**Background**

We supply machine builders, who fit our products into machine tools, presses and handling gear. They want a matched kit for one feed or turning axis: an AC servo motor with holding brake and encoder, and the drive that runs it from the mains. One supplier for both saves them matching the two. We expect to sell 3,000 kits a year.

**Goals**

- 7.5 kW: 48 N m continuous at 1,500 rpm, 96 N m peak, 2,000 rpm top speed.
- Position feedback of 23 bits.
- Smooth turning at low feed speeds.
- Hold 48 N m at standstill with the power off.
- Carry 1,470 N radially at the middle of the shaft key and 490 N axially either way, with 15,000 h of bearing life at 1,500 rpm.
- Set up from the drive's front without a computer; run from hard-wired signals or an RS-485 bus.
- A stop input that removes torque without relying on software.
- Works cost below €650 a kit, cables excluded.

**Constraints**

- Machine side: 180 mm square flange, 114.3 mm pilot, four M12 screws on a 200 mm circle. Shaft 35 h6, 79 mm long, with a 10 x 8 mm key and an M8 end thread.
- At most 380 mm behind the mounting face.
- The metal machine face conducts heat away from the flange. Air up to 40 °C.
- Motor sealed to IP65, since coolant reaches it. Drive to IP20, in a cabinet.
- Drive at most 125 mm wide, 250 mm high and 220 mm deep, without its plugs.
- Kit at most 45 kg.
- Supply is three-phase 380 V. The cabinet also has 24 V DC, and room for a mains filter, reactor and contactor.
- Worn seals, brakes and fans must be replaceable without disturbing the winding.

**Design reasoning**

**What the axis asks for**

48 N m at 1,500 rpm (157 rad/s) is 7.5 kW. With the radial load 61 mm in front of the front bearing's middle and 193 mm between bearings, the front one carries 1,470 x 254 / 193 = 1,935 N and the rear one 465 N. Rectified 380 V gives a bus of about 540 V.

**Decisions**

1. **Direct drive, permanent magnets.** A 7.5 kW induction motor usually has a 132 mm shaft height, so it stands at least 264 mm tall behind a 180 mm flange. A small motor with a 5:1 gear must reach 10,000 rpm and adds backlash. A magnet motor does the work directly.

2. **A 150 mm stack, cooled through flange and housing.** At the 104 mm bore, 48 N m is a shear of 48 / (2π x 0.052² x 0.15) = 19 kPa. Half the stack would need 38 kPa continuously, and about twice the current loading. The length limit would allow 47 mm more stack, but that is 31% more iron and magnet, so the cost aim stops it at 150. A fan and cowl of 60 mm would bring the motor to 393 mm, over the limit.

3. **Twelve tooth coils, eight poles.** Coils round single teeth have short heads, 13 mm beyond the core, and a needle can wind them in place. Each has 100 turns of 0.95 mm wire, four in parallel per phase. At about 2.5 N m/A, 48 N m takes 19 A, or 19 / (4 x 0.71 mm²) = 6.7 A/mm². Creased wedges close the slots and part the phases.

4. **Two magnet rows, 7.5° apart.** Twelve slots and eight poles cog 24 times a turn, every 15°; half of that makes the rows oppose each other. One lamination serves both rows: its poles lie 3.75° off its key tab, and half the sheets are stacked face down. At 2,000 rpm an 87 g magnet pulls outward with 0.087 x 0.048 x 209² = 180 N. Adhesive and a 0.3 mm glass band hold it. The running gap is 0.7 mm.

5. **An extruded housing between two cast shields.** The section is constant over 201 mm, so 6063 extrusion suits it. A casting with 1° draft would taper 3.5 mm a side over that length. The corners are relieved for the M12 screws. The stator is bonded in at 150 °C; the aluminium shrinks more on cooling and keeps the joint pressed. The front flange is gravity-cast A356, because milling it from plate would start with a 2.9 kg block. The rear shield and both covers are die-cast A380.

6. **Located bearing in front, floating behind.** The 6209 sits in the flange under a steel retainer with six M4 screws. The 6207 floats against a 300 N wave spring. An outward pull adds to the spring: 490 + 300 = 790 N. With the radial load that is an equivalent load of about 2.6 kN; a rating of about 33 kN then gives some 23,000 h at 1,500 rpm. The shaft is 42CrMo4, with an induction-hardened seal track. Taking the keyed section as a 30 mm round, 96 N m gives 18 MPa of shear, and the radial load 17 MPa of bending at the keyway's end; even trebled for the notch, 42CrMo4 bears both. The output key bears 5,490 N on 53 x 2.6 mm below its chamfer, 40 MPa.

7. **Brake and encoder outboard.** Inside the housing, the 50 mm brake would sit in the winding's heat, and changing it would open the motor. Outboard, each has its own cover. The spring-applied brake gives 50 N m. Its key bears 50 / 0.015 = 3,300 N on about 21 mm², 160 MPa. The encoder sits on a 1:10 taper, which has no play.

8. **Coolant kept out at every joint.** The spigots carry 2 mm O-rings in 1.6 mm grooves, a 20% squeeze. The pedestal has an O-ring in each end, so its faces still meet directly; they earth the connector only where the paint is kept off, so they must be masked. Screws that reach the inside have bonded seals. The seals are of fluorocarbon rubber (FKM); the lip seal runs at 4.7 m/s at top speed.

9. **A heatsink that is also the drive's chassis.** An extruded sink would need a separate frame for boards, fans and wall mounting. One A380 die casting carries twelve fins, board posts, fan bays and mounting holes, which serves the cost aim. Three 40 mm fans blow upward, two through the fins and one along the capacitors. An estimated 160 W of loss warms it by about 50 K. A folded stainless cover closes the duct; its 11.3 mm slots keep a 12 mm test finger out.

10. **A power stage sized for the peak.** 96 N m takes about 40 A, a crest of 57 A, against the module's 75 A. The 400 V capacitors stand in series pairs, so braking at 720 V puts 360 V on each. The 40 ohm resistor then takes 18 A in pulses. The stop input shuts the gate signals' buffer in hardware.

11. **Control and display on their own boards.** The control board stands 15 mm above the power board and carries the RS-485 jacks and the two D-sub sockets. Five digits and five key switches sit on a third board, behind a moulded panel in the PC-ABS case.

**Bought in**

Bearings, seals, brake, encoder, magnets, receptacles, power module, capacitors, fans, terminal strip, hot-surface label and fasteners.

**Leads**

- Three phase leads with 60 mm to spare and an earth lead with 40, so the power receptacle can be soldered while lifted 35 mm.
- The brake's pigtail passes through a window in the rear shield to a plug on the brake.
- The display's lead is long enough to lay the case aside.

**How it is made at 3,000 a year**

- Laminations: progressive dies, then a phosphate coat.
- Housing and pedestal: extruded, sawn, machined at the ends; the housing is also bored for the stator and drilled on top.
- Shields, covers, heatsink: cast with draft, machined at seats, joints and holes.
- Case, panel, end insulators, shaft sleeve: injection-moulded.
- Liners, wedges, gaskets, labels: cut on steel-rule dies.
- Shaft: turned, milled, hardened, ground.

**Order of assembly**

1. Stack, line, wind, wedge and varnish the stator; bond it into the housing from the front.
2. Build and balance the rotor. Slip the retainer on before the front bearing.
3. Fix the front bearing in the flange, guide the rotor in and tighten eight M8 screws.
4. Wire the pedestal and receptacle while the rear is open, then fit the rear shield.
5. Fit brake, brake cover, encoder and encoder cover.
6. Press in the lip seal; fit key and shipping sleeve.
7. On the heatsink fit resistor, power board, control board, fin cover with fans, then case and display.

**Service**

The lip seal comes out from the front. Two pry slots free the brake cover. The fans come away with the fin cover, on three screws.

**Check against the brief**

The stronger brake required below before release isn't in the model yet, which still has the 50 N m one.

- 48 N m continuous, 7.5 kW: to be tested. The winding is estimated at 140 °C, against 155 °C for class F, and only on a heat-conducting machine face.
- 96 N m peak and 2,000 rpm: to be tested. Braking at both returns about 20 kW, but the inner resistor takes 720² / 40 = 13 kW; that needs an outside one of fewer ohms.
- 23 bits: met by the encoder. How hot it gets behind a 120 °C housing must still be worked out and held against its maker's limit.
- Smooth turning: to be tested.
- Holding 48 N m: missed. The brake's nominal 50 N m leaves only 4%, which heat or wear may use up. It is for holding and emergency stops. A hanging axis could fall on someone, so before release a stronger brake must go in, whose least torque when hot and worn keeps a proper reserve over 48 N m. Its size and key have to be worked out; it takes length, mass and money.
- Shaft loads and life: to be tested. Fatigue allows about 23,000 h, but at full load the housing nears 120 °C, where ordinary bearing grease may not last 15,000 h. Both bearings therefore have a polyurea grease for 150 °C; its life at that heat still has to be worked out before release. Such a housing also burns the hand, so it carries a hot-surface label on top, and the manual has the machine builder guard it against touch without shutting off its air.
- Set-up and control: met, with keys, display, hard-wired signals and RS-485.
- Stop input: met. It isn't a certified safe-torque-off, so the cabinet's contactor stays necessary.
- Machine interface: met, with a 180 mm flange, 114.28 mm pilot, four 13.5 mm holes on 200 mm, and a 35 mm shaft, 79 mm long, with 10 x 8 mm key and M8 thread.
- Length: met with the present brake, 333 mm; the stronger one may add up to 47 mm.
- Drive size: met, 110 x about 225 x 196 mm over screws and terminals.
- Mass: met, under 40 kg as drawn, which leaves 5 kg for the heavier brake and the two 3 m cables.
- IP65 and IP20: to be tested. The same heat would age nitrile seals quickly, so the motor's are of FKM, which bears 120 °C but costs more.
- Air up to 40 °C: not shown for the drive. Its heatsink would reach 90 °C, and the braking resistor's 80 W would add some 25 K; what the parts on it bear has to be worked out.
- Supply: met, but only with a 1.5 mH reactor in the cabinet, which limits the capacitors' ripple. The inner braking resistor is rated for 80 W on average, but must be derated on the hot heatsink; frequent stops need an outside one.
- Service: met for lip seal, brake and fans. The pedestal's O-rings lie round the leads, so changing them may mean unsoldering the connector. A trial must show that this leaves the winding undisturbed; otherwise the leads need a plug there.
- €650: not costed yet; that must be done before release, stronger brake included. The short stack, extruded housing, needle winding, shared rotor sheet and cast chassis serve it.

design.py (build123d, millimetres) builds the pieces and their assembly, and ends with product, the parts list, where each made piece names the folder of its shop programs. Its other words: bodies: what moves as one, the first standing still; joins: how the copies of a body hold; joints: a tree, each at 0 in the pose drawn; cables: drawn only; order: each copy with the way it comes from, and how far; show: about six seconds of the product at work; stands: false if it is held, hung or bolted down; mounted: what a wall, door or bench holds; yearly: how many are made in a year; spec: the ratings, loads, sizes and flows of such a product; drives: what moves each axis; tools: tool points with their payload. Part 1 of 3:

FILE: design.py
"""AC servo motor, 180 frame, 7.5 kW, 48 N m, with holding brake and 23-bit encoder, and its 380 V drive."""

import math
from functools import cache

from build123d import *


CUT = Mode.SUBTRACT
ON_BASE = (Align.CENTER, Align.CENTER, Align.MIN)
LEAD_IN = 0.5
STOCK, FLANGE_STOCK = 0.6, 1  # left on castings where they are machined
CLEAR = {3: 3.4, 4: 4.5, 5: 5.5, 6: 6.6, 8: 9}
PITCH = {3: 0.5, 4: 0.7, 5: 0.8, 6: 1.0, 8: 1.25}
# Washers: bore, outside, thickness as fitted
PLAIN_WASHERS, WAVE_WASHERS = {3: (3.2, 7, 0.5), 4: (4.3, 9, 0.8)}, {3: (3.2, 7, 0.5), 4: (4.3, 9, 0.5), 5: (5.3, 10, 0.5)}  # ISO 7089, DIN 137
BONDED_SEAL, TOOTHED_WASHER = (4.5, 7, 1), (4.3, 8, 0.5)  # for M4


def slope(degrees):
    return math.tan(math.radians(degrees))


def circle_of(diameter, count, start=0):
    angles = [math.radians(start + 360 * k / count) for k in range(count)]
    return [(diameter / 2 * math.cos(a), diameter / 2 * math.sin(a)) for a in angles]


def corners_of(size, middle=(0, 0)):
    return [(middle[0] + sx * size[0] / 2, middle[1] + sy * size[1] / 2) for sx, sy in ((1, 1), (-1, 1), (-1, -1), (1, -1))]


def square_of(pitch):
    return corners_of((pitch, pitch))


def turned_by(degrees, points):
    c, s = math.cos(math.radians(degrees)), math.sin(math.radians(degrees))
    return [(x * c - y * s, x * s + y * c, *rest) for x, y, *rest in points]


def mirrored(points):
    """The points, then their mirror images across x = 0 on the way back."""
    return [*points, *[(-x, *rest) for x, *rest in reversed(points) if x]]


# ---- Motor. Its z runs along the shaft, back from the mounting face; its y is up.
FRAME = 180
KEY_ANGLE = 34

# Front flange: pilot 114.3 h7 and four holes on 200, as on every 180 frame
FLANGE_T, FLANGE_CORNER_D, FLANGE_DRAFT = 20, 233, 2
PILOT_D, PILOT_H = 114.28, 4
DISH_D, DISH_Z = 104.6, -3
MOUNT_D, MOUNT_HOLES = 13.5, circle_of(200, 4, 45)
TIE_NEAR, TIE_FAR = 47, 79
TIE_HOLES = [p for k in range(4) for p in turned_by(90 * k, [(TIE_FAR, TIE_NEAR), (TIE_NEAR, TIE_FAR)])]
TIE_SINK_D, TIE_SINK = 14, 9.5
RECESS_IN, RECESS_OUT, RECESS_DEPTH, RECESS_RIB, RECESS_RIB_Z = 64.5, 79.3, 7, 7, 2.5
POCKET_IN, POCKET_OUT, POCKET_FLOOR, POCKET_RIB, POCKET_BOSS_D = 34.8, 48.8, 4, 7, 10.5
RETAINER_PCD, RETAINER_SINK_D, RETAINER_SEAT = 93, 7.8, 1.5
RETAINER_HOLES = circle_of(RETAINER_PCD, 6, 90)
SEAL_D, SEAL_Z, SEAL_W, SEAL_LIP_D = 62, -2, 8, 58  # lip seal DIN 3760, 45 x 62 x 8; the bore behind it clears the circlip's lugs
FRONT_BEARING, FRONT_BEARING_Z = (45, 85, 19), 10  # 6209: bore, outside, width
FRONT_RELIEF_D, FRONT_RELIEF_Z = 77, 8
FRONT_HUB_D, FRONT_HUB_END = 103, 28.7  # 0.3 short of the bearing, so that the retainer clamps its ring
RETAINER_T, RETAINER_Z = 4.76, FRONT_BEARING_Z + FRONT_BEARING[2]

# Housing and spigots
HOUSING_END, HOUSING_SHOULDER, HOUSING_WEB = 221, 56.5, 66.5
GROOVE_X, GROOVE_W, GROOVE_DEPTH = 35, 4, 5
FLUTE_PITCH, FLUTE_DEPTH, FACE_FLUTES, SIDE_FLUTES = 1.6, 0.35, 10, 12
EXTRUDED_BORE, STATOR_SEAT = 162, 165
TIE_THREAD = 22
SPIGOT_PLAY, SPIGOT_L, SPIGOT_IN = 0.04, 7, 78
CORD, RING_GROOVE_W, RING_GROOVE_DEPTH, RING_LAND = 2, 2.65, 1.6, 2  # O-rings
LEAD_HOLE_D, LEAD_HOLE_Z, LEAD_BUSH = 16, 203.5, (16.4, 13, 10)  # the bush's outside, bore and length
EARTH_Z, EYE_T, EYE_TURN, EYE_REACH, EYE_BARREL_D = 185, 0.8, 52, 12.5, 5

# Stator, 12 slots
SLOTS, STACK_Z, STACK_L = 12, 42, 150
STACK_END = STACK_Z + STACK_L
SHEET = 0.5  # each has an insulating coat
SHEETS = round(STACK_L / SHEET)
STATOR_D, STATOR_BORE = STATOR_SEAT - 0.1, 104  # bonded into the housing at 150 C, so that the joint is pressed at any working heat
NOTCH_W, NOTCH_DEPTH = 4, 1.5  # behind a tooth; it clocks the sheets on the stacking fixture
TOOTH_W, TOOTH_TIP, SLOT_FLOOR, SLOT_MOUTH, SLOT_CORNER = 14, 54.5, 74, 3.5, 0.8
LINER_T, LINER_PLAY = 0.3, 0.06  # the varnish fills the play
WEDGE_W, WEDGE_LAP, WEDGE_L = 2.4, 3.5, 175  # it fills the needle's lane, laps the liner's lips, and runs on between the heads
INSULATOR_T, INSULATOR_IN, INSULATOR_OUT, INSULATOR_WALL, INSULATOR_H = 2, 52.7, 77.5, 1.8, 12
COIL_IN, COIL_WIDEST, COIL_OUT, COIL_GAP = 55.3, 71, 73.5, 2.7  # the gap is the lane of the winding needle, 2.2 across
COIL_HEAD = 11

# Rotor, 8 poles in two staggered rows
POLES, STAGGER, CORE_R, CORE_SEAT, CORE_BORE = 8, 7.5, 45, 50, 50.06
PIP_W, PIP_H, CORE_TAB_W, CORE_TAB_R = 2.6, 1.2, 7.9, 22.3
MAGNET_T, MAGNET_EDGE, MAGNET_ARC, BAND_T = 6, 2.2, 41, 0.3
BALANCE_D, BALANCE_T, BALANCE_HOLE_D, BALANCE_HOLES = 85, 6, 6, circle_of(72, 12)
FRONT_RING_BORE, REAR_RING_BORE, RING_PRESS = 51, 48, 0.04  # both faces are ground

# Rear shield, brake and encoder
SHIELD_END, SHIELD_WEB = 228, 4
REAR_BEARING, REAR_BEARING_Z, REAR_HUB_D, REAR_HOLE_D = (35, 72, 17), 204, 83, 44  # 6207
REAR_SEAT_END = SHIELD_END - SHIELD_WEB
BRAKE_D, BRAKE_BORE, BRAKE_BODY, BRAKE_ARMATURE, BRAKE_DISC, BRAKE_PLATE, BRAKE_GAP = 124, 50, 31, 7, 7, 4.8, 0.2  # the bore passes over the hub's teeth
BRAKE_END = SHIELD_END + BRAKE_BODY + BRAKE_GAP + BRAKE_ARMATURE + BRAKE_DISC + BRAKE_PLATE
BRAKE_HOLES, BRAKE_BOSS_Z = circle_of(112, 3, 30), 215
LEAD_WINDOW, LEAD_WINDOW_Y = (14, 14), 57.3  # passes the brake's plug, and lets its leads out beside the brake's rim
BRAKE_PLUG, BRAKE_PLUG_R, BRAKE_PLUG_TURN = (23, 7, 4), 54, 42  # on the brake's end plate
HUB_Z, HUB_L, HUB_BORE, HUB_TEETH, HUB_ROOT_R, HUB_TIP_R = 258, 20, 30, 18, 21, 24
COVER_SEAT, COVER_MOUTH_D, COVER_END_D, COVER_END, COVER_WALL, COVER_HOLE_D = 135, 143, 135, 288, 3.2, 24
COVER_HOLES, COVER_LUG_T, COVER_THREAD = circle_of(154, 4, 45), 8, 8.8
PRY_SLOTS, PRY_SIZE, PRY_DEPTH = circle_of(146, 2), (8, 12), 2  # for a blade, to lever the cover off its O-ring
COVER_BOSS_T, CAP_PILOT_D, CAP_PILOT_H = 8, 64, 3
GASKET_T, GASKET_GAP = 1, 0.8
CAP_Z, CAP_END, CAP_SIDE, CAP_FLANGE_T, CAP_D, CAP_WALL = COVER_END + GASKET_GAP, 333, 76, 5, 71, 3
CAP_HOLES, CAP_PAD_W, CAP_STOP_D = square_of(62), 33, 8  # stops round its screws limit the gasket's squeeze
ENCODER_D, ENCODER_Z, ENCODER_L, ENCODER_HOLES = 38, 292, 26, circle_of(47, 2)
TAPER_D, TAPER_L = 11, 10  # 1 in 10
SIGNAL_Z, SIGNAL_HOLE_D, SIGNAL_THREAD = 312, 19.5, 4.6
SIGNAL_SOCKET = (30, 23, 22.2, 14)  # MIL-DTL-5015 size 14: flange, hole pitch, shell, its height

# Shaft: 35 h6 with a key DIN 6885, 10 x 8, and a centre hole M8
SHAFT_D, SHAFT_L, COLLAR_D, NECK_D, BRAKE_NECK_D, TAIL_D = 35, 79, 55, 42, 34, 16
SHAFT_END, TAIL_Z = ENCODER_Z + TAPER_L, HUB_Z + HUB_L + 4
BEARING_PRESS = 0.012  # m5
OUTPUT_KEY = (10, 8, 63, 5, -41.5)  # width, height, length, depth of its keyway, middle
OUTPUT_KEYWAY = (OUTPUT_KEY[0] - 0.03, *OUTPUT_KEY[1:])  # P9, so that the key stays in
BRAKE_KEY = (8, 7, 16, 4, HUB_Z + HUB_L / 2)
HUB_KEYWAY_W = BRAKE_KEY[0] + 0.07  # DIN 6885, 8 D10, so that the hub slides over any h9 key
CORE_KEYWAY_W, CORE_KEYWAY_R = 8, 22
CIRCLIPS = {45: (42.5, 1.75, 1.85), 35: (33, 1.5, 1.6), 30: (28.6, 1.5, 1.6)}  # DIN 471: groove, thickness, groove's width
FRONT_THREAD, REAR_THREAD = 20, 10
SLEEVE_END, SLEEVE_MOUTH, SLEEVE_WALL, SLEEVE_GRIP_D = -81.5, -4.5, 1.8, 34.85

# Power connector on its pedestal
PEDESTAL_Z, PEDESTAL_H, PEDESTAL_BORE = 197, 35, 33
FACE_RING, FACE_GROOVE_W, FACE_GROOVE_DEPTH = (35, 1.5), 2, 1.15  # an O-ring at each end, so that the faces touch and the pedestal is earthed
PEDESTAL_THREAD = 6.4  # blind
POWER_SOCKET = (41, 31.8, 34.9, 20.5)  # MIL-DTL-5015 size 22
SOCKET_FLANGE_T = 3.4
POWER_PINS = [(0, 9, 3), (6, 4.5, 3), (-6, 4.5, 3), (0, -7, 3), (6, -2.5, 1.6), (-6, -2.5, 1.6)]  # U, V, W, earth, brake
DUST_CAP_D, DUST_CAP_BORE, DUST_CAP_H, DUST_CAP_TOP = 40, 34, 18.5, 2.5
LABEL_W, LABEL_L, LABEL_Z, FILM_T = 36, 51, 90, 0.15
STICKER_D, STICKER_AT = 11, (6, 22)
HOT_LABEL_SIZE, HOT_LABEL_Z = (30, 30), 146

# ---- Drive. Its x runs from the fin cover to the right, y from the front back, z up.
DRIVE_W, DRIVE_D, DRIVE_H = 110, 180, 220
DRIVE_AT, DRIVE_TURN = (94, -6.5, 2.3), -1
DRAFT = 1

# Heatsink
BASE_X, SPLIT_X, NOSE_X, NOSE_Y = 39.5, 44, 33, 2
FRONT_WALL_Y, FRONT_WALL_T, FRONT_WALL_TIP, FRONT_WALL_FALL = 7, 4.2, 0.5, 3
BACK_Y, BACK_GROOVES, BACK_GROOVE_W, BACK_GROOVE_DEPTH = 174, range(20, 91, 10), 4.5, 1.2
HANG_HOLES = [(5, DRIVE_H - 5.5), (DRIVE_W - 5, DRIVE_H - 5.5)]  # for M5 socket screws and a ball-end key
HANG_SLOT = (DRIVE_W - 7, 5.5)  # open below: the drive rests on a screw that is set first
FIN_YS, FIN_ROOT, FIN_TIP_X, FIN_Z0, FIN_Z1 = range(26, 126, 9), 3.2, 2.5, 36, 206
FAN_SIDE, FAN_H, FAN_HOLES, FAN_X, FAN_YS = 40, 28, square_of(32), 22.7, (51, 92, 148)  # two under the fins, one under the capacitors
FAN_HOLE_D, FAN_SCREW_CLEAR = 3.4, 4.4  # the fans' plain holes take tapping screws
FAN_BAYS, FAN_BAY_TOP, WEB_Y = [(29, 114), (126, 170)], 34, 120  # front and back of each; a web of the base stands between them
FAN_INLET, GUARD_WIRE = (32.4, 38), 1.6  # the inlet keeps clear of the fin cover's bend
PAD_X, PAD_RIM, MODULE_AT, MODULE_THREAD = 46, 2, (72, 104.5), 11
MODULE_SIZE, MODULE_SPAN, MODULE_PEG_SPAN = (62, 122, 17), (50, 110), (57.5, 94.5)  # package W, the outline of an EconoPIM 3
RESISTOR_AT, RESISTOR_SIZE, RESISTOR_SPAN = (21.5, 95), (28, 96, 11), 86
CAPACITOR_D, CAPACITOR_L, CAPACITORS = 35, 55, [(FAN_YS[2], 56 + 41 * k) for k in range(4)]
CASE_SCREW_X, LUG_END, LUG_W, LUG_H, LUG_THREAD = 47.5, 51, 8, 12, 7
CASE_SCREWS = [(14.5, True), (150, True), (14.5, False), (WEB_Y, False)]  # y, and whether on top
CATCH_YS, CATCH_W = (42, 112), 13
EARTH_XS, EARTH_SCREW_Z = (9.5, 22), 8
EARTH_LABEL_AT, EARTH_LABEL_SIZE = (19, 20), (15, 10)

# Fin cover
SKIN_T, SKIN_R, SKIN_X, SKIN_Y0, SKIN_Y1, SKIN_Z0, SKIN_Z1 = 0.91, 1, 0.6, 11.6, 173.5, 2.8, 209.5
GRILLE_X0, GRILLE_X1, GRILLE_SLOT, GRILLE_YS = 6.5, 35.5, 11.3, [20.3 + 13.7 * k for k in range(11)]
EAR_W, EAR_TOP, EAR_HOLE_Z = 11, 219, 215
EAR_YS = (SKIN_Y0 + EAR_W / 2 + 6, SKIN_Y1 - EAR_W / 2)
TAB_ZS, TAB_W, TAB_Y = (24, 79, 138), 7, 8
SKIN_SCREW = (33, WEB_Y)

# Case and display
CASE_X, CASE_WALL, CASE_BACK, KNEE_Y0, KNEE_Y1, KNEE_X = 44.2, 2.2, 173.8, 103, 116, 95
PANEL_AT, PANEL_SIZE, PANEL_T, PANEL_SINK, PANEL_LEDGE = (78, 194.5), (59, 45), 1.5, 1.2, 2.5
WINDOW_AT, WINDOW_SIZE, WINDOW_T = (1, 1.5), (34, 14), 0.5  # from the panel's middle
KEY_D, KEY_PROUD, KEYS = 4, 2, [(WINDOW_AT[0] + 6.8 * k, -10.5) for k in range(-2, 3)]
PANEL_POSTS, POST_H, SWITCH_H = [(x, y) for x in (-23, 23) for y in (-16, 16)], 6.3, 2.5
LAMP_AT = (68, 161)
DRIVE_LABEL_AT, DRIVE_LABEL_SIZE = (76, 103), (44, 68)  # on the right side
STRIP_X0, STRIP_X1, STRIP_FRONT, STRIP_BACK, STRIP_SEAT, STRIP_Z, STRIP_L = 54.5, 74, -15, 5, -4, 78.5, 136
POLE_PITCH = 13
POLE_ZS = [STRIP_Z + POLE_PITCH * (4.5 - k) for k in range(10)]  # L1, L2, L3, U, V, W, B1, B2, B3, minus
POLE_PIN_Y, LINK_T = 11, 0.8
PORT_X0, PORT_X1, PORT_Z0, PORT_Z1 = 80.3, 96, 17.5, 138
JACK_ZS = (112.3, 128.7)  # RJ45
IO_DSUB, ENCODER_DSUB = (77, 53, 47.04, 38.4, 15), (34, 30.8, 24.99, 16.3, 5)  # IEC 60807 shells B and E: z, flange, screws, shell, pins in a row
VENT_W = 2.5

# Boards; their x and y are the drive's y and z
BOARD_T, BOARD_HOLE_D, SPACER_L = 1.6, 3.2, 15
POWER_X = PAD_X + MODULE_SIZE[2]
CONTROL_X = POWER_X + BOARD_T + SPACER_L
POWER_OUTLINE = [(6, 6), (170, 6), (170, 212), (20, 212), (20, 168), (6, 168)]
CONTROL_OUTLINE = [(3.2, 6), (125, 6), (125, 167), (3.2, 167)]
DISPLAY_OUTLINE = [(26.5, 19.5), (-26.5, 19.5), (-26.5, -19.5), (26.5, -19.5)]
SPACERS = [(24, 12), (24, 153), (WEB_Y, 150), (WEB_Y, 20)]  # the first earths the control board
POWER_SCREWS = [(29, 207.5), (164, 205), (165, 39)]
MODULE_HOLES, MODULE_PEGS, MODULE_ACCESS_D = corners_of(MODULE_SPAN, MODULE_AT), corners_of(MODULE_PEG_SPAN, MODULE_AT), 10
RESISTOR_HOLES = [(RESISTOR_AT[0], RESISTOR_AT[1] + s * RESISTOR_SPAN / 2) for s in (-1, 1)]
HEADER_AT, SENSOR_HEADER_AT, SUPPLY_AT, RELAY_AT = (88, 18), (62.5, 67.5), (68, 189), (120, 199)
SUPPLY_FUSE_AT, RESISTOR_FUSE_AT = (29.5, 180), (44, 27)
FAN_PLUGS, RESISTOR_PLUGS = [(76, 10), (100, 10), (148, 10)], [(38, 14), (54, 14)]  # under the board, where a finger reaches them through the fans' bays
RESISTOR_PLUG_H, RESISTOR_BARREL = 17, 10
RIBBON_PLUG, DISPLAY_PLUG = (60, 160), (0, 13)


# ---- Sketches and features that many pieces share
def outline(points, plane=Plane.XY):
    """A face through (x, y) corners; a third number rounds that corner."""
    with BuildSketch(plane) as face:
        Polygon(*[p[:2] for p in points], align=None)
        for x, y, *radius in points:
            if radius:
                fillet(face.vertices().sort_by_distance((x, y, 0))[0], radius[0])
    return face.sketch


def spin(points, mode=Mode.ADD):
    """Revolves a half section of (radius, z) corners."""
    revolve(outline(points, Plane.XZ), Axis.Z, mode=mode)


def block(x0, x1, y0, y1, z0, z1, mode=Mode.ADD):
    with Locations((min(x0, x1), min(y0, y1), min(z0, z1))):
        Box(abs(x1 - x0), abs(y1 - y0), abs(z1 - z0), align=Align.MIN, mode=mode)


def pins(spots, diameter, start, end, mode=Mode.ADD, draft=0, plane=Plane.XY):
    """Round bosses or holes from start to end above the plane, narrowing by the draft."""
    length = abs(end - start)
    with Locations(*[plane.location * Location((x, y, start), (0 if end > start else 180, 0, 0)) for x, y in spots]):
        if draft:
            Cone(diameter / 2, diameter / 2 - length * slope(draft), length, align=ON_BASE, mode=mode)
        else:
            Cylinder(diameter / 2, length, align=ON_BASE, mode=mode)


def holes(spots, diameter, start, end, draft=0, plane=Plane.XY):
    pins(spots, diameter, start, end, CUT, draft, plane)


def tap_drill_depth(size, thread):
    return thread + 2 * PITCH[size]


def blind_threads(spots, size, start, thread, way, plane=Plane.XY):
    """Tapped holes, with the core drill running on below the thread."""
    holes(spots, size, start, start + way * thread, plane=plane)
    holes(spots, size - PITCH[size], start, start + way * tap_drill_depth(size, thread), plane=plane)


def pads(centres, size, radius, start, end, mode=Mode.ADD, draft=0, plane=Plane.XY):
    """Rounded rectangles drawn from start to end above the plane, narrowing by the draft."""
    def face(height, less):
        with BuildSketch(plane.offset(height)) as sketch:
            if radius:
                RectangleRounded(size[0] - 2 * less, size[1] - 2 * less, radius)
            else:
                Rectangle(size[0] - 2 * less, size[1] - 2 * less)
        return sketch.sketch

    with BuildPart() as one:
        if draft:
            loft([face(start, 0), face(end, abs(end - start) * slope(draft))], ruled=True)
        else:
            extrude(face(start, 0), amount=end - start, dir=plane.z_dir)
    add([Pos(plane.x_dir * x + plane.y_dir * y) * one.part for x, y in centres], mode=mode)


def pad(centre, *sizes, **words):
    pads([centre], *sizes, **words)


def prism(points, start, end, mode=Mode.ADD, plane=Plane.XY):
    extrude(outline(points, plane.offset(start)), amount=end - start, dir=plane.z_dir, mode=mode)


def ribs(section, count, start, inner, outer, mode=Mode.ADD):
    """Radial ribs of a half section (width, z), from one radius to the other."""
    with BuildPart() as rib:
        prism(mirrored(section), inner, outer, plane=Plane.YZ)
    with PolarLocations(0, count, start):
        add(rib.part, mode=mode)


def ring_groove(seat, z):
    """The O-ring's groove in a spigot, from z back."""
    floor = seat / 2 - RING_GROOVE_DEPTH
    spin([(floor, z), (seat / 2 + 1, z), (seat / 2 + 1, z + RING_GROOVE_W), (floor, z + RING_GROOVE_W)], CUT)


TOP = Plane((0, 0, 0), (-1, 0, 0), (0, 1, 0))  # seen from above the motor: -x, z, and heights along y
SIDE = Plane.YZ  # seen from the drive's right: y, z, and heights along x
FRONT = Plane.XZ  # seen from the drive's front: x, z, and heights along -y


# ---- Motor: frame
def flange_rim(z):
    less = (FLANGE_T + FLANGE_STOCK - z) * slope(FLANGE_DRAFT)
    with BuildSketch(Plane.XY.offset(z)) as rim:
        Rectangle(FRAME - 2 * less, FRAME - 2 * less)
        Circle(FLANGE_CORNER_D / 2 - less, mode=Mode.INTERSECT)
        fillet(rim.vertices(), 9)
    return rim.sketch


def flange_recess():
    """The outer ring recess, with eight low ribs across it."""
    with BuildPart() as recess:
        spin([(RECESS_IN - 0.1, -2), (RECESS_OUT + 0.1, -2), (RECESS_OUT - 0.4, RECESS_DEPTH, 1.5), (RECESS_IN + 0.4, RECESS_DEPTH, 1.5)])
        ribs([(RECESS_RIB / 2 + 0.3, RECESS_DEPTH + 1), (RECESS_RIB / 2, RECESS_RIB_Z, 1.2)], 8, 0, RECESS_IN - 3, RECESS_OUT + 3, CUT)
    return recess.part


def flange_pockets():
    """Six pockets round the seal, between the ribs that carry the retainer's screws."""
    top = -PILOT_H - 2
    with BuildPart() as pockets:
        spin([(POCKET_IN - 0.15, top), (POCKET_OUT + 0.15, top), (POCKET_OUT - 0.4, POCKET_FLOOR, 1.2), (POCKET_IN + 0.4, POCKET_FLOOR, 1.2)])
        ribs([(POCKET_RIB / 2 + 0.4, POCKET_FLOOR + 1), (POCKET_RIB / 2 - 0.2, top - 1)], 6, 90, POCKET_IN - 3, RETAINER_PCD / 2, CUT)
        holes(RETAINER_HOLES, POCKET_BOSS_D + 0.8, POCKET_FLOOR + 1, top - 1, draft=3)
    return pockets.part


def flange_hollow():
    """Cored out behind, between hub and spigot, with eight ribs."""
    hub, top, floor = FRONT_HUB_D / 2, FRONT_HUB_END + 2, RECESS_DEPTH + 4
    with BuildPart() as hollow:
        spin([(hub - 0.1, top), (hub + 1, 4.5, 2), (RECESS_IN - 4.2, 4.5, 2), (RECESS_IN - 3.8, floor, 2), (SPIGOT_IN - 0.7, floor, 2), (SPIGOT_IN + 0.1, top)])
        ribs([(2.3, 3), (1.6, FLANGE_T - 1, 1)], 8, 0, hub - 3, SPIGOT_IN + 3, CUT)
    return hollow.part


@cache
def flange_casting():
    back, nose = FLANGE_T + FLANGE_STOCK, -PILOT_H - FLANGE_STOCK
    pilot, spigot, seal, seat = PILOT_D / 2 + FLANGE_STOCK, STATOR_SEAT / 2 + FLANGE_STOCK, SEAL_LIP_D / 2 - FLANGE_STOCK, FRONT_BEARING[1] / 2 - FLANGE_STOCK
    with BuildPart() as casting:
        loft([flange_rim(-FLANGE_STOCK), flange_rim(back)], ruled=True)
        spin([(0, nose), (pilot, nose), (pilot + 0.3, 0), (0, 0)])
        spin([(0, back), (spigot + 0.3, back), (spigot, FLANGE_T + SPIGOT_L + FLANGE_STOCK), (SPIGOT_IN - 3, FLANGE_T + SPIGOT_L + FLANGE_STOCK),
              (SPIGOT_IN - 4, FRONT_HUB_END + FLANGE_STOCK), (0, FRONT_HUB_END + FLANGE_STOCK)])
        spin([(0, nose), (SEAL_D / 2 - FLANGE_STOCK, nose), (SEAL_D / 2 - FLANGE_STOCK - 0.4, SEAL_Z + SEAL_W - FLANGE_STOCK), (seal - 0.1, SEAL_Z + SEAL_W - FLANGE_STOCK),
              (seal, FRONT_BEARING_Z + FLANGE_STOCK), (seat - 0.6, FRONT_BEARING_Z + FLANGE_STOCK, 1), (seat, FRONT_HUB_END + 1.5), (0, FRONT_HUB_END + 1.5)], CUT)
        add([flange_recess(), flange_pockets(), flange_hollow()], mode=CUT)
        holes(MOUNT_HOLES, MOUNT_D - 1, -FLANGE_STOCK, back, draft=2)
        holes(TIE_HOLES, TIE_SINK_D - 1, -FLANGE_STOCK, TIE_SINK - FLANGE_STOCK, draft=3)
        holes(TIE_HOLES, CLEAR[8] - 1, TIE_SINK - FLANGE_STOCK, back, draft=3)
    return casting.part


# Turned faces of the flange, as (radius, z)
SPIGOT_R = (STATOR_SEAT - SPIGOT_PLAY) / 2
FLANGE_FACE = [(DISH_D / 2, -PILOT_H), (PILOT_D / 2 - LEAD_IN, -PILOT_H), (PILOT_D / 2, -PILOT_H + LEAD_IN), (PILOT_D / 2, 0)]
FLANGE_SPIGOT = [(SPIGOT_R - LEAD_IN, FLANGE_T + SPIGOT_L), (SPIGOT_R, FLANGE_T + SPIGOT_L - LEAD_IN), (SPIGOT_R, FLANGE_T)]
FLANGE_BORE = [(FRONT_BEARING[1] / 2 + LEAD_IN, FRONT_HUB_END), (FRONT_BEARING[1] / 2, FRONT_HUB_END - LEAD_IN), (FRONT_BEARING[1] / 2, FRONT_BEARING_Z),
               (FRONT_RELIEF_D / 2, FRONT_BEARING_Z), (FRONT_RELIEF_D / 2, FRONT_RELIEF_Z), (SEAL_LIP_D / 2, FRONT_RELIEF_Z), (SEAL_LIP_D / 2, SEAL_Z + SEAL_W)]
SEAL_BORE = [(SEAL_D / 2 + LEAD_IN, DISH_Z), (SEAL_D / 2, DISH_Z + LEAD_IN), (SEAL_D / 2, SEAL_Z + SEAL_W)]
FRONT_RING_Z = FLANGE_T + RING_LAND


def make_front_flange():
    far, step = FLANGE_CORNER_D, SPIGOT_IN - 10
    with BuildPart() as flange:
        add(flange_casting())
        spin([(0, -10), (0, DISH_Z), (DISH_D / 2, DISH_Z), *FLANGE_FACE, (far, 0), (far, -10)], CUT)
        spin([(step, 40), (step, FLANGE_T + SPIGOT_L), *FLANGE_SPIGOT, (far, FLANGE_T), (far, 40)], CUT)
        spin([(0, 40), (step, 40), (step, FRONT_HUB_END), *FLANGE_BORE, *reversed(SEAL_BORE), (0, DISH_Z)], CUT)
        ring_groove(STATOR_SEAT, FRONT_RING_Z)
        holes(MOUNT_HOLES, MOUNT_D, 0, FLANGE_T)
        holes(TIE_HOLES, CLEAR[8], 0, FLANGE_T)
        holes(TIE_HOLES, TIE_SINK_D, 0, TIE_SINK)
        holes(RETAINER_HOLES, CLEAR[4], DISH_Z, FRONT_HUB_END)
        holes(RETAINER_HOLES, RETAINER_SINK_D, DISH_Z, RETAINER_SEAT)
    return flange.part


def make_bearing_retainer():
    with BuildPart() as retainer:
        with BuildSketch():
            Circle(FRONT_HUB_D / 2)
            Circle(FRONT_RELIEF_D / 2, mode=CUT)
        extrude(amount=RETAINER_T)
        holes(RETAINER_HOLES, 4, 0, RETAINER_T)
    return retainer.part


def cross_section(eighth):
    """The housing's kind of outline, from its corners between the top's middle and the diagonal."""
    quarter = [*eighth, *[(y, x, *rest) for x, y, *rest in reversed(eighth)]]
    return [p for k in range(4) for p in turned_by(-90 * k, quarter)]


def housing_outline():
    top, left, right = FRAME / 2, GROOVE_X - GROOVE_W / 2, GROOVE_X + GROOVE_W / 2
    flute = lambda start, count: [(start + FLUTE_PITCH * k / 2, FLUTE_DEPTH * (k % 2)) for k in range(2 * count + 1)]
    return cross_section([
        (left, top), (left, top - GROOVE_DEPTH), (right, top - GROOVE_DEPTH), (right, top),
        *[(x, top - depth) for x, depth in flute(right + 1.6, FACE_FLUTES)],
        (HOUSING_SHOULDER - 0.8, top), (HOUSING_SHOULDER, top - 0.8),
        *[(HOUSING_SHOULDER - depth, top - y) for y, depth in flute(2.4, SIDE_FLUTES)],
        (HOUSING_SHOULDER, HOUSING_WEB)])


REAR_SEAT_Z = HOUSING_END - SPIGOT_L - 0.5
HOUSING_FRONT_BORE = [(STATOR_SEAT / 2 + LEAD_IN, FLANGE_T), (STATOR_SEAT / 2, FLANGE_T + 1.4), (STATOR_SEAT / 2, STACK_END), (EXTRUDED_BORE / 2, STACK_END)]
HOUSING_REAR_BORE = [(STATOR_SEAT / 2 + LEAD_IN, HOUSING_END), (STATOR_SEAT / 2, HOUSING_END - 1.4), (STATOR_SEAT / 2, REAR_SEAT_Z), (EXTRUDED_BORE / 2, REAR_SEAT_Z)]
PEDESTAL_HOLES = [(x, PEDESTAL_Z + z) for x, z in square_of(POWER_SOCKET[1])]


def make_housing():
    with BuildPart() as housing:
        prism(housing_outline(), FLANGE_T, HOUSING_END)
        spin([(0, FLANGE_T), *HOUSING_FRONT_BORE, *reversed(HOUSING_REAR_BORE), (0, HOUSING_END)], CUT)
        holes(TIE_HOLES, 6.8, FLANGE_T, HOUSING_END)  # screw ports, at the core size of M8
        holes(TIE_HOLES, 8, FLANGE_T, FLANGE_T + TIE_THREAD)
        holes(TIE_HOLES, 8, HOUSING_END, HOUSING_END - TIE_THREAD)
        holes([(0, LEAD_HOLE_Z)], LEAD_HOLE_D, FRAME / 2, 70, plane=TOP)
        holes([(0, EARTH_Z)], 4, FRAME / 2, 70, plane=TOP)
        blind_threads(PEDESTAL_HOLES, 3, FRAME / 2, PEDESTAL_THREAD, -1, TOP)
    return housing.part


def shield_rim(z):
    less = (z - HOUSING_END + STOCK) * slope(2)
    return outline(cross_section([(HOUSING_SHOULDER - less, FRAME / 2 - less, 2), (HOUSING_SHOULDER - less, HOUSING_WEB - less / 2, 3)]), Plane.XY.offset(z))


def shield_hollow():
    hub, top = REAR_HUB_D / 2, REAR_BEARING_Z - 3
    with BuildPart() as hollow:
        spin([(hub - 0.1, top), (hub + 0.9, REAR_SEAT_END, 2), (SPIGOT_IN - 0.5, REAR_SEAT_END, 2), (SPIGOT_IN + 0.5, top)])
        ribs([(2.1, REAR_SEAT_END + 1), (1.6, BRAKE_BOSS_Z + 2, 1)], 6, 0, hub - 3, SPIGOT_IN + 3, CUT)
        holes(BRAKE_HOLES, 13, REAR_SEAT_END + 1, BRAKE_BOSS_Z, draft=3)
        holes(COVER_HOLES, 11.4, REAR_SEAT_END + 1, BRAKE_BOSS_Z, draft=3)
    return hollow.part


@cache
def shield_casting():
    face, back, spigot = HOUSING_END - STOCK, SHIELD_END + STOCK, HOUSING_END - SPIGOT_L - STOCK
    seat, mouth, ring_end = REAR_BEARING[1] / 2 - STOCK, REAR_BEARING_Z - 1 - STOCK, SHIELD_END + SPIGOT_L + STOCK
    with BuildPart() as casting:
        loft([shield_rim(face), shield_rim(back)], ruled=True)
        spin([(0, face), (STATOR_SEAT / 2 + STOCK + 0.3, face), (STATOR_SEAT / 2 + STOCK, spigot), (60, spigot), (60, mouth), (0, mouth)])
        spin([(BRAKE_D / 2 - STOCK - 0.4, back), (COVER_SEAT / 2 + STOCK + 0.3, back), (COVER_SEAT / 2 + STOCK, ring_end), (BRAKE_D / 2 - STOCK, ring_end)])
        add(shield_hollow(), mode=CUT)
        spin([(0, mouth), (seat, mouth), (seat - 0.7, REAR_SEAT_END - STOCK, 1), (REAR_HOLE_D / 2 - STOCK, REAR_SEAT_END - STOCK), (REAR_HOLE_D / 2 - STOCK - 0.3, back), (0, back)], CUT)
        holes(TIE_HOLES, CLEAR[8] + 0.9, face, back, draft=3)
        holes(BRAKE_HOLES, 4.6, BRAKE_BOSS_Z, back, draft=3)
        holes(COVER_HOLES, 3.9, back, SHIELD_END - COVER_THREAD, draft=3.5)
        for start in (REAR_SEAT_END - 2, ring_end):
            pad((0, LEAD_WINDOW_Y), [size + 2 * abs(back - start) * slope(2) for size in LEAD_WINDOW], 4, start, back, CUT, draft=2)
    return casting.part


COVER_SPIGOT_R, BRAKE_SEAT_R, REAR_SEAT_R = (COVER_SEAT - SPIGOT_PLAY) / 2, BRAKE_D / 2 + 0.05, REAR_BEARING[1] / 2 + 0.01
SHIELD_SPIGOT = [(SPIGOT_R - LEAD_IN, HOUSING_END - SPIGOT_L), (SPIGOT_R, HOUSING_END - SPIGOT_L + LEAD_IN), (SPIGOT_R, HOUSING_END)]
SHIELD_BORE = [(REAR_SEAT_R + LEAD_IN, REAR_BEARING_Z - 1), (REAR_SEAT_R, REAR_BEARING_Z - 1 + LEAD_IN), (REAR_SEAT_R, REAR_SEAT_END), (REAR_HOLE_D / 2, REAR_SEAT_END), (REAR_HOLE_D / 2, SHIELD_END)]
COVER_SPIGOT = [(COVER_SPIGOT_R - LEAD_IN, SHIELD_END + SPIGOT_L), (COVER_SPIGOT_R, SHIELD_END + SPIGOT_L - LEAD_IN), (COVER_SPIGOT_R, SHIELD_END)]
BRAKE_SEAT = [(BRAKE_SEAT_R + LEAD_IN, SHIELD_END + SPIGOT_L), (BRAKE_SEAT_R, SHIELD_END + SPIGOT_L - LEAD_IN), (BRAKE_SEAT_R, SHIELD_END)]
REAR_RING_Z, COVER_RING_Z = HOUSING_END - RING_LAND - RING_GROOVE_W, SHIELD_END + RING_LAND


def make_rear_shield():
    step = 55
    with BuildPart() as shield:
        add(shield_casting())
        spin([(step, 190), (step, HOUSING_END - SPIGOT_L), *SHIELD_SPIGOT, (FRAME, HOUSING_END), (FRAME, 190)], CUT)
        spin([(0, 190), (step, 190), (step, REAR_BEARING_Z - 1), *SHIELD_BORE, *reversed(BRAKE_SEAT), *COVER_SPIGOT, (FRAME, SHIELD_END), (FRAME, 250), (0, 250)], CUT)
        ring_groove(STATOR_SEAT, REAR_RING_Z)
        ring_groove(COVER_SEAT, COVER_RING_Z)
        holes(BRAKE_HOLES, 6, SHIELD_END, BRAKE_BOSS_Z)
        blind_threads(COVER_HOLES, 5, SHIELD_END, COVER_THREAD, -1)
    return shield.part


@cache
def brake_cover_casting():
    mouth, end, floor = SHIELD_END - STOCK, COVER_END + STOCK, COVER_END - 4
    outer, narrow, seat = COVER_MOUTH_D / 2, COVER_END_D / 2, COVER_SEAT / 2 - STOCK
    with BuildPart() as casting:
        with PolarLocations(0, 4, 45):
            pad((math.hypot(*COVER_HOLES[0]) - 4, 0), (21, 14), 6.5, mouth, SHIELD_END + COVER_LUG_T, draft=2)
        spin([(0, mouth), (outer, mouth), (outer - 0.4, SHIELD_END + 11), (narrow + 1.6, SHIELD_END + 18), (narrow, end, 5),
              (CAP_PILOT_D / 2 + STOCK + 0.2, end), (CAP_PILOT_D / 2 + STOCK, end + CAP_PILOT_H), (0, end + CAP_PILOT_H)])
        spin([(0, mouth), (seat, mouth), (seat - 0.3, SHIELD_END + 9), (narrow + 1.6 - COVER_WALL, SHIELD_END + 16), (narrow - COVER_WALL, floor, 2.5), (COVER_HOLE_D / 2 + 0.3, floor),
              (COVER_HOLE_D / 2, end), (CAP_PILOT_D / 2 - 3.2, end), (CAP_PILOT_D / 2 - 3, end + CAP_PILOT_H), (0, end + CAP_PILOT_H)], CUT)
        pins(CAP_HOLES, 10, floor, COVER_END - COVER_BOSS_T, draft=3)
        pins(ENCODER_HOLES, 8, floor, COVER_END - COVER_BOSS_T + 2, draft=3)
        holes(COVER_HOLES, CLEAR[5] + 0.7, mouth, SHIELD_END + COVER_LUG_T, draft=2.5)
        pads(PRY_SLOTS, PRY_SIZE, 1, mouth, SHIELD_END + PRY_DEPTH, CUT, draft=5)
    return casting.part


COVER_BORE = [(COVER_SEAT / 2 + LEAD_IN, SHIELD_END), (COVER_SEAT / 2, SHIELD_END + 1.4), (COVER_SEAT / 2, SHIELD_END + SPIGOT_L + 0.5)]
CAP_PILOT = [(CAP_PILOT_D / 2 - LEAD_IN, COVER_END + CAP_PILOT_H), (CAP_PILOT_D / 2, COVER_END + CAP_PILOT_H - LEAD_IN), (CAP_PILOT_D / 2, COVER_END)]
ENCODER_SEAT = [(CAP_PILOT_D / 2 - 2.5, COVER_END + CAP_PILOT_H), (CAP_PILOT_D / 2 - 2.5, COVER_END)]


def make_brake_cover():
    with BuildPart() as cover:
        add(brake_cover_casting())
        spin([(0, 220), (FRAME, 220), (FRAME, SHIELD_END), *COVER_BORE, (0, COVER_BORE[-1][1])], CUT)
        spin([(0, 300), (0, COVER_END), *reversed(ENCODER_SEAT), *CAP_PILOT, (FRAME, COVER_END), (FRAME, 300)], CUT)
        holes(CAP_HOLES, 4, COVER_END, COVER_END - COVER_BOSS_T)
        holes(ENCODER_HOLES, 3, COVER_END, COVER_END - COVER_BOSS_T)
    return cover.part


CAP_PAD_Y = CAP_SIDE / 2 - 0.5
SIGNAL_HOLES = [(x, SIGNAL_Z + z) for x, z in square_of(SIGNAL_SOCKET[1])]


@cache
def encoder_cover_casting():
    length, inner = CAP_END - CAP_Z, CAP_PILOT_D / 2 + 0.3
    with BuildPart() as room:
        spin([(0, CAP_Z), (inner + 0.15, CAP_Z), (inner - length * slope(1.5), CAP_END - CAP_WALL, 2), (0, CAP_END - CAP_WALL)])
    with BuildPart() as casting:
        spin([(0, CAP_Z), (CAP_D / 2, CAP_Z), (CAP_D / 2 - length * slope(1.5), CAP_END, 4), (0, CAP_END)])
        pad((0, CAP_SIDE / 2 - 10 + STOCK), (CAP_PAD_W + 1.5, 20), 1.5, CAP_Z, CAP_END - 4.5, draft=1)
        pad((0, 0), (CAP_SIDE, CAP_SIDE), 7, CAP_Z, CAP_Z + CAP_FLANGE_T, draft=2)
        add(room.part, mode=CUT)
        pins(CAP_HOLES, CAP_STOP_D, CAP_Z, COVER_END, draft=5)
        holes(CAP_HOLES, CLEAR[4] + 0.5, COVER_END, CAP_Z + CAP_FLANGE_T, draft=2.5)
    return casting.part


def make_encoder_cover():
    with BuildPart() as cover:
        add(encoder_cover_casting())
        block(-CAP_SIDE, CAP_SIDE, CAP_PAD_Y, CAP_SIDE, CAP_Z, CAP_END, CUT)
        holes([(0, SIGNAL_Z)], SIGNAL_HOLE_D, CAP_PAD_Y, 20, plane=TOP)
        blind_threads(SIGNAL_HOLES, 3, CAP_PAD_Y, SIGNAL_THREAD, -1, TOP)
    return cover.part


def make_pedestal():
    side, pitch = POWER_SOCKET[:2]
    inner, outer = FACE_RING[0] / 2, FACE_RING[0] / 2 + FACE_GROOVE_W
    with BuildPart() as pedestal:
        pad((0, 0), (side, side), 3, 0, PEDESTAL_H)
        holes([(0, 0)], PEDESTAL_BORE, 0, PEDESTAL_H)
        holes(square_of(pitch), CLEAR[3], 0, PEDESTAL_H)
        for z in (0, PEDESTAL_H - FACE_GROOVE_DEPTH):
            spin([(inner, z), (outer, z), (outer, z + FACE_GROOVE_DEPTH), (inner, z + FACE_GROOVE_DEPTH)], CUT)
    return pedestal.part


# Flat gaskets: side, corner radius, opening, holes, their diameter
SIGNAL_GASKET = (CAP_PAD_W, 3, SIGNAL_HOLE_D, square_of(SIGNAL_SOCKET[1]), 3.2)
COVER_GASKET = (CAP_SIDE + 1, 7.5, CAP_PILOT_D + 0.4, CAP_HOLES, CAP_STOP_D + 0.4)


def gasket(side, corner, opening, spots, hole):
    with BuildPart() as sheet:
        pad((0, 0), (side, side), corner, 0, GASKET_T)
        holes([(0, 0)], opening, 0, GASKET_T)
        holes(spots, hole, 0, GASKET_T)
    return sheet.part


def make_signal_gasket():
    return gasket(*SIGNAL_GASKET)


def make_cover_gasket():
    return gasket(*COVER_GASKET)


def make_label(size, corner=2):
    with BuildPart() as label:
        pad((0, 0), size, corner, 0, FILM_T)
    return label.part


# ---- Motor: stator
HALF_SLOT = 180 / SLOTS
TOOTH_LIP = TOOTH_TIP * slope(HALF_SLOT) - SLOT_MOUTH / 2 / math.cos(math.radians(HALF_SLOT)) - TOOTH_W / 2
NOTCH = mirrored([(NOTCH_W / 2, STATOR_D / 2 + 0.5), (NOTCH_W / 2, STATOR_D / 2 - NOTCH_DEPTH, 0.8)])


def slot_side(inset):
    """Half of the slot that lies along +y: from under the tooth's tip to the slot's bottom, moved in by inset."""
    x, tip, radius = TOOTH_W / 2 + inset, TOOTH_TIP + inset, SLOT_CORNER - inset
    root = (SLOT_FLOOR - inset) / math.cos(math.radians(HALF_SLOT)) - x * slope(HALF_SLOT)
    side = turned_by(HALF_SLOT, [(TOOTH_W / 2 + TOOTH_LIP, tip), (x, tip, radius), (x, root, radius)])
    return [(-u, *rest) for u, *rest in side]


def slot_outline():
    return mirrored([(SLOT_MOUTH / 2, STATOR_BORE / 2 - 2), *slot_side(0)])


def slot_outlines():
    return [turned_by(HALF_SLOT * (2 * k + 1), slot_outline()) for k in range(SLOTS)]


def make_stator_lamination():
    with BuildPart() as lamination:
        with BuildSketch():
            Circle(STATOR_D / 2)
            Circle(STATOR_BORE / 2, mode=CUT)
            add([outline(cut) for cut in (*slot_outlines(), NOTCH)], mode=CUT)
        extrude(amount=SHEET)
    return lamination.part


LINER_L = STACK_L + 2 * INSULATOR_T


def liner_line(inset):
    return mirrored(slot_side(LINER_PLAY + inset))


def make_slot_liner():
    with BuildPart() as liner:
        prism([*liner_line(0), *reversed(liner_line(LINER_T))], 0, LINER_L)
    return liner.part


def wedge_line(inset):
    """The face of the wedge that lies on the coils, or that face moved in by inset: a wing, the knee, and the fold at the slot's bottom."""
    half, under, fold = WEDGE_W / 2 - inset, TOOTH_TIP + LINER_PLAY + 2 * LINER_T + 0.04 - inset, SLOT_CORNER - LINER_PLAY
    (wing_x, wing_y), = turned_by(HALF_SLOT, [(TOOTH_W / 2 + TOOTH_LIP - WEDGE_LAP, under)])
    knee = under / math.cos(math.radians(HALF_SLOT)) - half * slope(HALF_SLOT)
    return mirrored([(-wing_x, wing_y), (half, knee, fold - LINER_T + inset), (half, SLOT_FLOOR - 2 * LINER_PLAY - LINER_T - inset, fold - inset)])


def make_slot_wedge():
    """Wedge and phase separator in one. Slid in after winding, it shuts each coil in with its liner, away from the slot's mouth and from the other phase."""
    with BuildPart() as wedge:
        prism([*wedge_line(0), *reversed(wedge_line(LINER_T))], 0, WEDGE_L)
    return wedge.part


def make_end_insulator():
    with BuildPart() as insulator:
        with BuildSketch():
            Circle(INSULATOR_OUT)
            Circle(INSULATOR_IN, mode=CUT)
            add([outline(slot) for slot in slot_outlines()], mode=CUT)
        extrude(amount=INSULATOR_T)
        lean = (INSULATOR_H - INSULATOR_T) * slope(DRAFT)
        spin([(INSULATOR_OUT - INSULATOR_WALL, INSULATOR_T), (INSULATOR_OUT, INSULATOR_T), (INSULATOR_OUT - lean, INSULATOR_H), (INSULATOR_OUT - INSULATOR_WALL + lean, INSULATOR_H)])
        with PolarLocations(0, SLOTS):  # a cheek on each tooth keeps its coil out of the bore
            pad((0, (INSULATOR_IN + TOOTH_TIP) / 2), (22, TOOTH_TIP - INSULATOR_IN), 0, INSULATOR_T, INSULATOR_H, draft=DRAFT)
    return insulator.part


def make_coil():
    """100 turns of one wire, laid by the needle round the tooth along +y, drawn as one body"""
    window = TOOTH_W + 2 * (LINER_PLAY + LINER_T)
    faces = []
    for y in (COIL_IN, COIL_WIDEST, COIL_OUT):
        half = window / 2 + 1 if y == COIL_OUT else y * slope(HALF_SLOT) - COIL_GAP / 2
        with BuildSketch(TOP.offset(y)) as face:
            RectangleRounded(2 * half, LINER_L + 2 * COIL_HEAD, half - window / 2 + 2)
        faces.append(face.sketch)
    with BuildPart() as coil:
        loft(faces, ruled=True)
        pad((0, 0), (window, LINER_L), 0, COIL_IN, COIL_OUT, CUT, plane=TOP)
    return coil.part


PHASE_RING_Z, PHASE_RING_T, PHASE_RING_R = STACK_END + INSULATOR_T + COIL_HEAD, 4, (58, 70)


def make_phase_ring():
    """The jumpers that put each phase's four coils in parallel, and the star point, sleeved and laced to the rear heads."""
    inner, outer = PHASE_RING_R
    with BuildPart() as ring:
        spin([(inner, 0, 1.5), (outer, 0, 1.5), (outer, PHASE_RING_T, 1.5), (inner, PHASE_RING_T, 1.5)])
    return ring.part


# ---- Motor: rotor
FRONT_SEAT_D, REAR_SEAT_D = FRONT_BEARING[0] + BEARING_PRESS, REAR_BEARING[0] + BEARING_PRESS
REAR_CLIP_Z = REAR_BEARING_Z + REAR_BEARING[2]
# Steps of the shaft from the front: diameter, and where it ends
SHAFT_STEPS = [(SHAFT_D - 0.008, -PILOT_H), (FRONT_BEARING[0] - 0.03, FRONT_BEARING_Z - 1.5), (FRONT_SEAT_D, RETAINER_Z), (COLLAR_D, STACK_Z - BALANCE_T),
               (FRONT_RING_BORE + RING_PRESS, STACK_Z), (CORE_SEAT, STACK_END), (REAR_RING_BORE + RING_PRESS, STACK_END + BALANCE_T), (NECK_D, REAR_BEARING_Z),
               (REAR_SEAT_D, REAR_CLIP_Z + 5), (BRAKE_NECK_D, HUB_Z), (HUB_BORE - 0.02, TAIL_Z), (TAIL_D, ENCODER_Z - 1)]
GROUND_STEPS = (0, 1, 2, 4, 5, 6, 8)  # output end, seal track, and the seats of bearings, rings and core
CLIP_GROOVES = [(45, FRONT_BEARING_Z - CIRCLIPS[45][2]), (35, REAR_CLIP_Z), (30, HUB_Z + HUB_L)]


def shaft_profile(stock=0):
    """(radius, z) from the front end back, with so much stock on the ground steps. Each shoulder is chamfered, and a low one is a cone."""
    radii = [d / 2 + stock * (k in GROUND_STEPS) for k, (d, _) in enumerate(SHAFT_STEPS)] + [TAPER_D / 2 + 0.05]
    points = [(radii[0] - 1 - stock, -SHAFT_L), (radii[0], -SHAFT_L + 1 + stock)]
    for k, (_, z) in enumerate(SHAFT_STEPS):
        r, then = radii[k:k + 2]
        edge = LEAD_IN + stock * (k + (then > r) in GROUND_STEPS)
        if abs(then - r) < 1:
            points += [(r, z), (then, z + 1)] if then > r else [(r, z - 1 - stock * (k in GROUND_STEPS)), (then, z - stock * (k + 1 in GROUND_STEPS))]
        else:
            points += [(r, z), (then - edge, z), (then, z + edge)] if then > r else [(r, z - edge), (r - edge, z), (then, z)]
    return [*points, (TAPER_D / 2 - TAPER_L / 20, SHAFT_END)]


def keyway(key, diameter):
    width, _, length, depth, middle = key
    with BuildSketch(TOP.offset(diameter / 2 - depth)) as slot:
        with Locations((0, middle)):
            SlotOverall(length, width, rotation=90)
    return slot.sketch

CORE_KEYWAY = (CORE_KEYWAY_W, 0, STACK_L + 20, CORE_SEAT / 2 - CORE_KEYWAY_R, STACK_Z + STACK_L / 2 + 5)


def make_shaft():
    with BuildPart() as shaft:
        spin([(0, -SHAFT_L), *shaft_profile(), (0, SHAFT_END)])
        for size, z in CLIP_GROOVES:
            floor, _, width = CIRCLIPS[size]
            spin([(floor / 2, z), (size / 2 + 1, z), (size / 2 + 1, z + width), (floor / 2, z + width)], CUT)
        for key, diameter in ((OUTPUT_KEYWAY, SHAFT_D), (CORE_KEYWAY, CORE_SEAT), (BRAKE_KEY, HUB_BORE)):
            extrude(keyway(key, diameter), amount=10, mode=CUT)
        blind_threads([(0, 0)], 8, -SHAFT_L, FRONT_THREAD, 1)
        blind_threads([(0, 0)], 4, SHAFT_END, REAR_THREAD, -1)
    return shaft.part


PIP_ANGLES = [STAGGER / 2 + (k + 0.5) * 360 / POLES for k in range(POLES)]


def make_rotor_lamination():
    """Its tab keys it to the shaft. The poles lie half the stagger off the tab, and the rear row is stacked face down."""
    with BuildPart() as lamination:
        with BuildSketch():
            Circle(CORE_R)
            for angle in PIP_ANGLES:
                with PolarLocations(CORE_R, 1, angle):
                    Rectangle(2 * PIP_H, PIP_W)
            Circle(CORE_BORE / 2, mode=CUT)
            with Locations((0, CORE_TAB_R + 2)):
                Rectangle(CORE_TAB_W, 4)
        extrude(amount=SHEET)
    return lamination.part


def make_magnet():
    def ends(radius):
        return [(radius * math.cos(math.radians(MAGNET_ARC / 2)), s * radius * math.sin(math.radians(MAGNET_ARC / 2))) for s in (-1, 1)]

    inner, outer = ends(CORE_R), ends(CORE_R + MAGNET_EDGE)
    with BuildPart() as magnet:
        with BuildSketch():
            with BuildLine():
                ThreePointArc(inner[0], (CORE_R, 0), inner[1])
                Line(inner[1], outer[1])
                ThreePointArc(outer[1], (CORE_R + MAGNET_T, 0), outer[0])
                Line(outer[0], inner[0])
            make_face()
        extrude(amount=STACK_L / 2, dir=(0, 0, 1))
    return magnet.part


def make_magnet_band():
    inner = CORE_R + MAGNET_T
    with BuildPart() as band:
        spin([(inner, 0), (inner + BAND_T, 0), (inner + BAND_T, STACK_L), (inner, STACK_L)])
    return band.part


def balance_ring(bore):
    """Its holes take the balancing putty."""
    r, rim, e = bore / 2, BALANCE_D / 2, LEAD_IN
    with BuildPart() as ring:
        spin([(r + e, 0), (rim - e, 0), (rim, e), (rim, BALANCE_T - e), (rim - e, BALANCE_T), (r + e, BALANCE_T), (r, BALANCE_T - e), (r, e)])
        holes(BALANCE_HOLES, BALANCE_HOLE_D, 0, BALANCE_T)
    return ring.part


def make_front_balance_ring():
    return balance_ring(FRONT_RING_BORE)


def make_rear_balance_ring():
    return balance_ring(REAR_RING_BORE)


def sleeve_body(wall):
    """The shaft sleeve's inside (wall 0) or outside, with the ridge over the key."""
    floor, lean = SLEEVE_END + SLEEVE_WALL - wall, (SLEEVE_MOUTH - SLEEVE_END) * slope(0.6)
    r, half, top = SLEEVE_GRIP_D / 2 - 0.1 + wall, OUTPUT_KEY[0] / 2 + 0.1 + wall * 0.8, SHAFT_D / 2 + 3.2 + wall * 0.8
    ridge = lambda z, more, drop: outline(mirrored([(half + more, 10), (half + more, top + more - drop, 0.3 + wall / 2)]), Plane.XY.offset(z))
    with BuildPart() as body:
        spin([(0, floor), (r, floor, 0.3 + wall / 2), (r + lean, SLEEVE_MOUTH), (0, SLEEVE_MOUTH)])
        loft([ridge(floor, -0.3, 2.2), ridge(floor + 6, 0, 0), ridge(SLEEVE_MOUTH, lean, 0)], ruled=True)
    return body.part


def make_shaft_sleeve():
    """For shipping only: a taper that grips the shaft's end and pulls off by hand."""
    with BuildPart() as sleeve:
        add(sleeve_body(SLEEVE_WALL))
        add(sleeve_body(0), mode=CUT)
        holes([(0, 0)], 1.5, SLEEVE_END, SLEEVE_END + SLEEVE_WALL)  # lets the air out
    return sleeve.part


# ---- Motor: bought parts
def bearing_sizes(bore, outside, width):
    pitch, ball = (bore + outside) / 4, (outside - bore) * 0.3
    return pitch, ball, pitch - ball * 0.3, pitch + ball * 0.3


def bearing_inner(bore, outside, width):
    """The inner ring, with the balls."""
    pitch, ball, land, _ = bearing_sizes(bore, outside, width)
    with BuildPart() as ring:
        spin([(bore / 2 + 1, 0), (land, 0), (land, width), (bore / 2 + 1, width), (bore / 2, width - 1), (bore / 2, 1)])
        with Locations((0, 0, width / 2)), PolarLocations(pitch, 9):
            Sphere(ball / 2 - 0.1)
    return ring.part


def bearing_outer(bore, outside, width):
    """The outer ring, with both shields."""
    pitch, ball, land, shoulder = bearing_sizes(bore, outside, width)
    half = [(land + 0.05, 1.4), (land + 0.05, 0.6), (shoulder + 1, 0.6), (shoulder + 1, 0), (outside / 2 - 1, 0), (outside / 2, 1)]
    with BuildPart() as ring:
        spin([(shoulder, 1.4), *half, *[(r, width - z) for r, z in reversed(half)], (shoulder, width - 1.4)])
        with Locations((0, 0, width / 2)):
            Torus(pitch, ball / 2, mode=CUT)
    return ring.part


def make_circlip(size):
    floor, thickness, _ = CIRCLIPS[size]
    lugs = [(s * 4, floor / 2 + 2.9) for s in (-1, 1)]
    with BuildPart() as clip:
        with BuildSketch():
            with Locations((0, -0.8)):
                Circle(floor / 2 + size / 13)
            with Locations(*lugs):
                Circle(3)
                Circle(1.25, mode=CUT)
            Circle(floor / 2, mode=CUT)
            with Locations((0, floor / 2)):
                Rectangle(2.4, 16, mode=CUT)
        extrude(amount=thickness)
    return clip.part


def make_key(key):
    width, height, length = key[:3]
    with BuildPart() as bar:
        with BuildSketch():
            SlotOverall(length, width, rotation=90)
        extrude(amount=height)
        chamfer(bar.edges().group_by(Axis.Z)[-1], 0.4)
    return bar.part


def make_lip_seal():
    shaft, rim = SHAFT_STEPS[1][0] / 2, SEAL_D / 2
    with BuildPart() as seal:
        spin([(shaft + 0.1, 0.6), (shaft + 2.5, 0.6), (shaft + 3, 0), (rim, 0, 0.6), (rim, SEAL_W - 0.6), (rim - 0.4, SEAL_W), (rim - 2, SEAL_W), (rim - 2, 2.2),
              (shaft + 2.6, 2.2), (shaft + 2.6, 7), (shaft + 1, 7), (shaft - 0.2, 5.5), (shaft + 1.2, 2)])
    return seal.part


def make_o_ring(bore, cord):
    with BuildPart() as ring:
        Torus((bore + cord) / 2, cord / 2)
    return ring.part


def make_bush(outside, bore, length):
    """Lines a hole for leads; its collar stands on z = 0."""
    r, inner, collar = outside / 2, bore / 2, outside / 2 + 1
    with BuildPart() as bush:
        spin([(inner, -length), (r - 0.6, -length), (r, -length + 0.6), (r, 0), (collar, 0), (collar, 1), (inner, 1, 0.6)])
    return bush.part


def make_wave_spring():
    """Four waves, drawn at their working height; free, it stands 5 high."""
    height, strip, outer = REAR_SEAT_END - REAR_CLIP_Z, 0.7, REAR_BEARING[1] / 2 - 0.4
    rises = (0, 0, 0.25, 0.75, 1, 1, 0.75, 0.25)
    with BuildPart() as spring:
        faces = []
        for k in range(33):
            z = rises[k % 8] * (height - strip)
            radial = Plane.XZ.rotated((0, 0, 11.1 * k))
            faces.append(outline([(outer - 4.5, z), (outer, z), (outer, z + strip), (outer - 4.5, z + strip)], radial))
        loft(faces, ruled=True)
    return spring.part
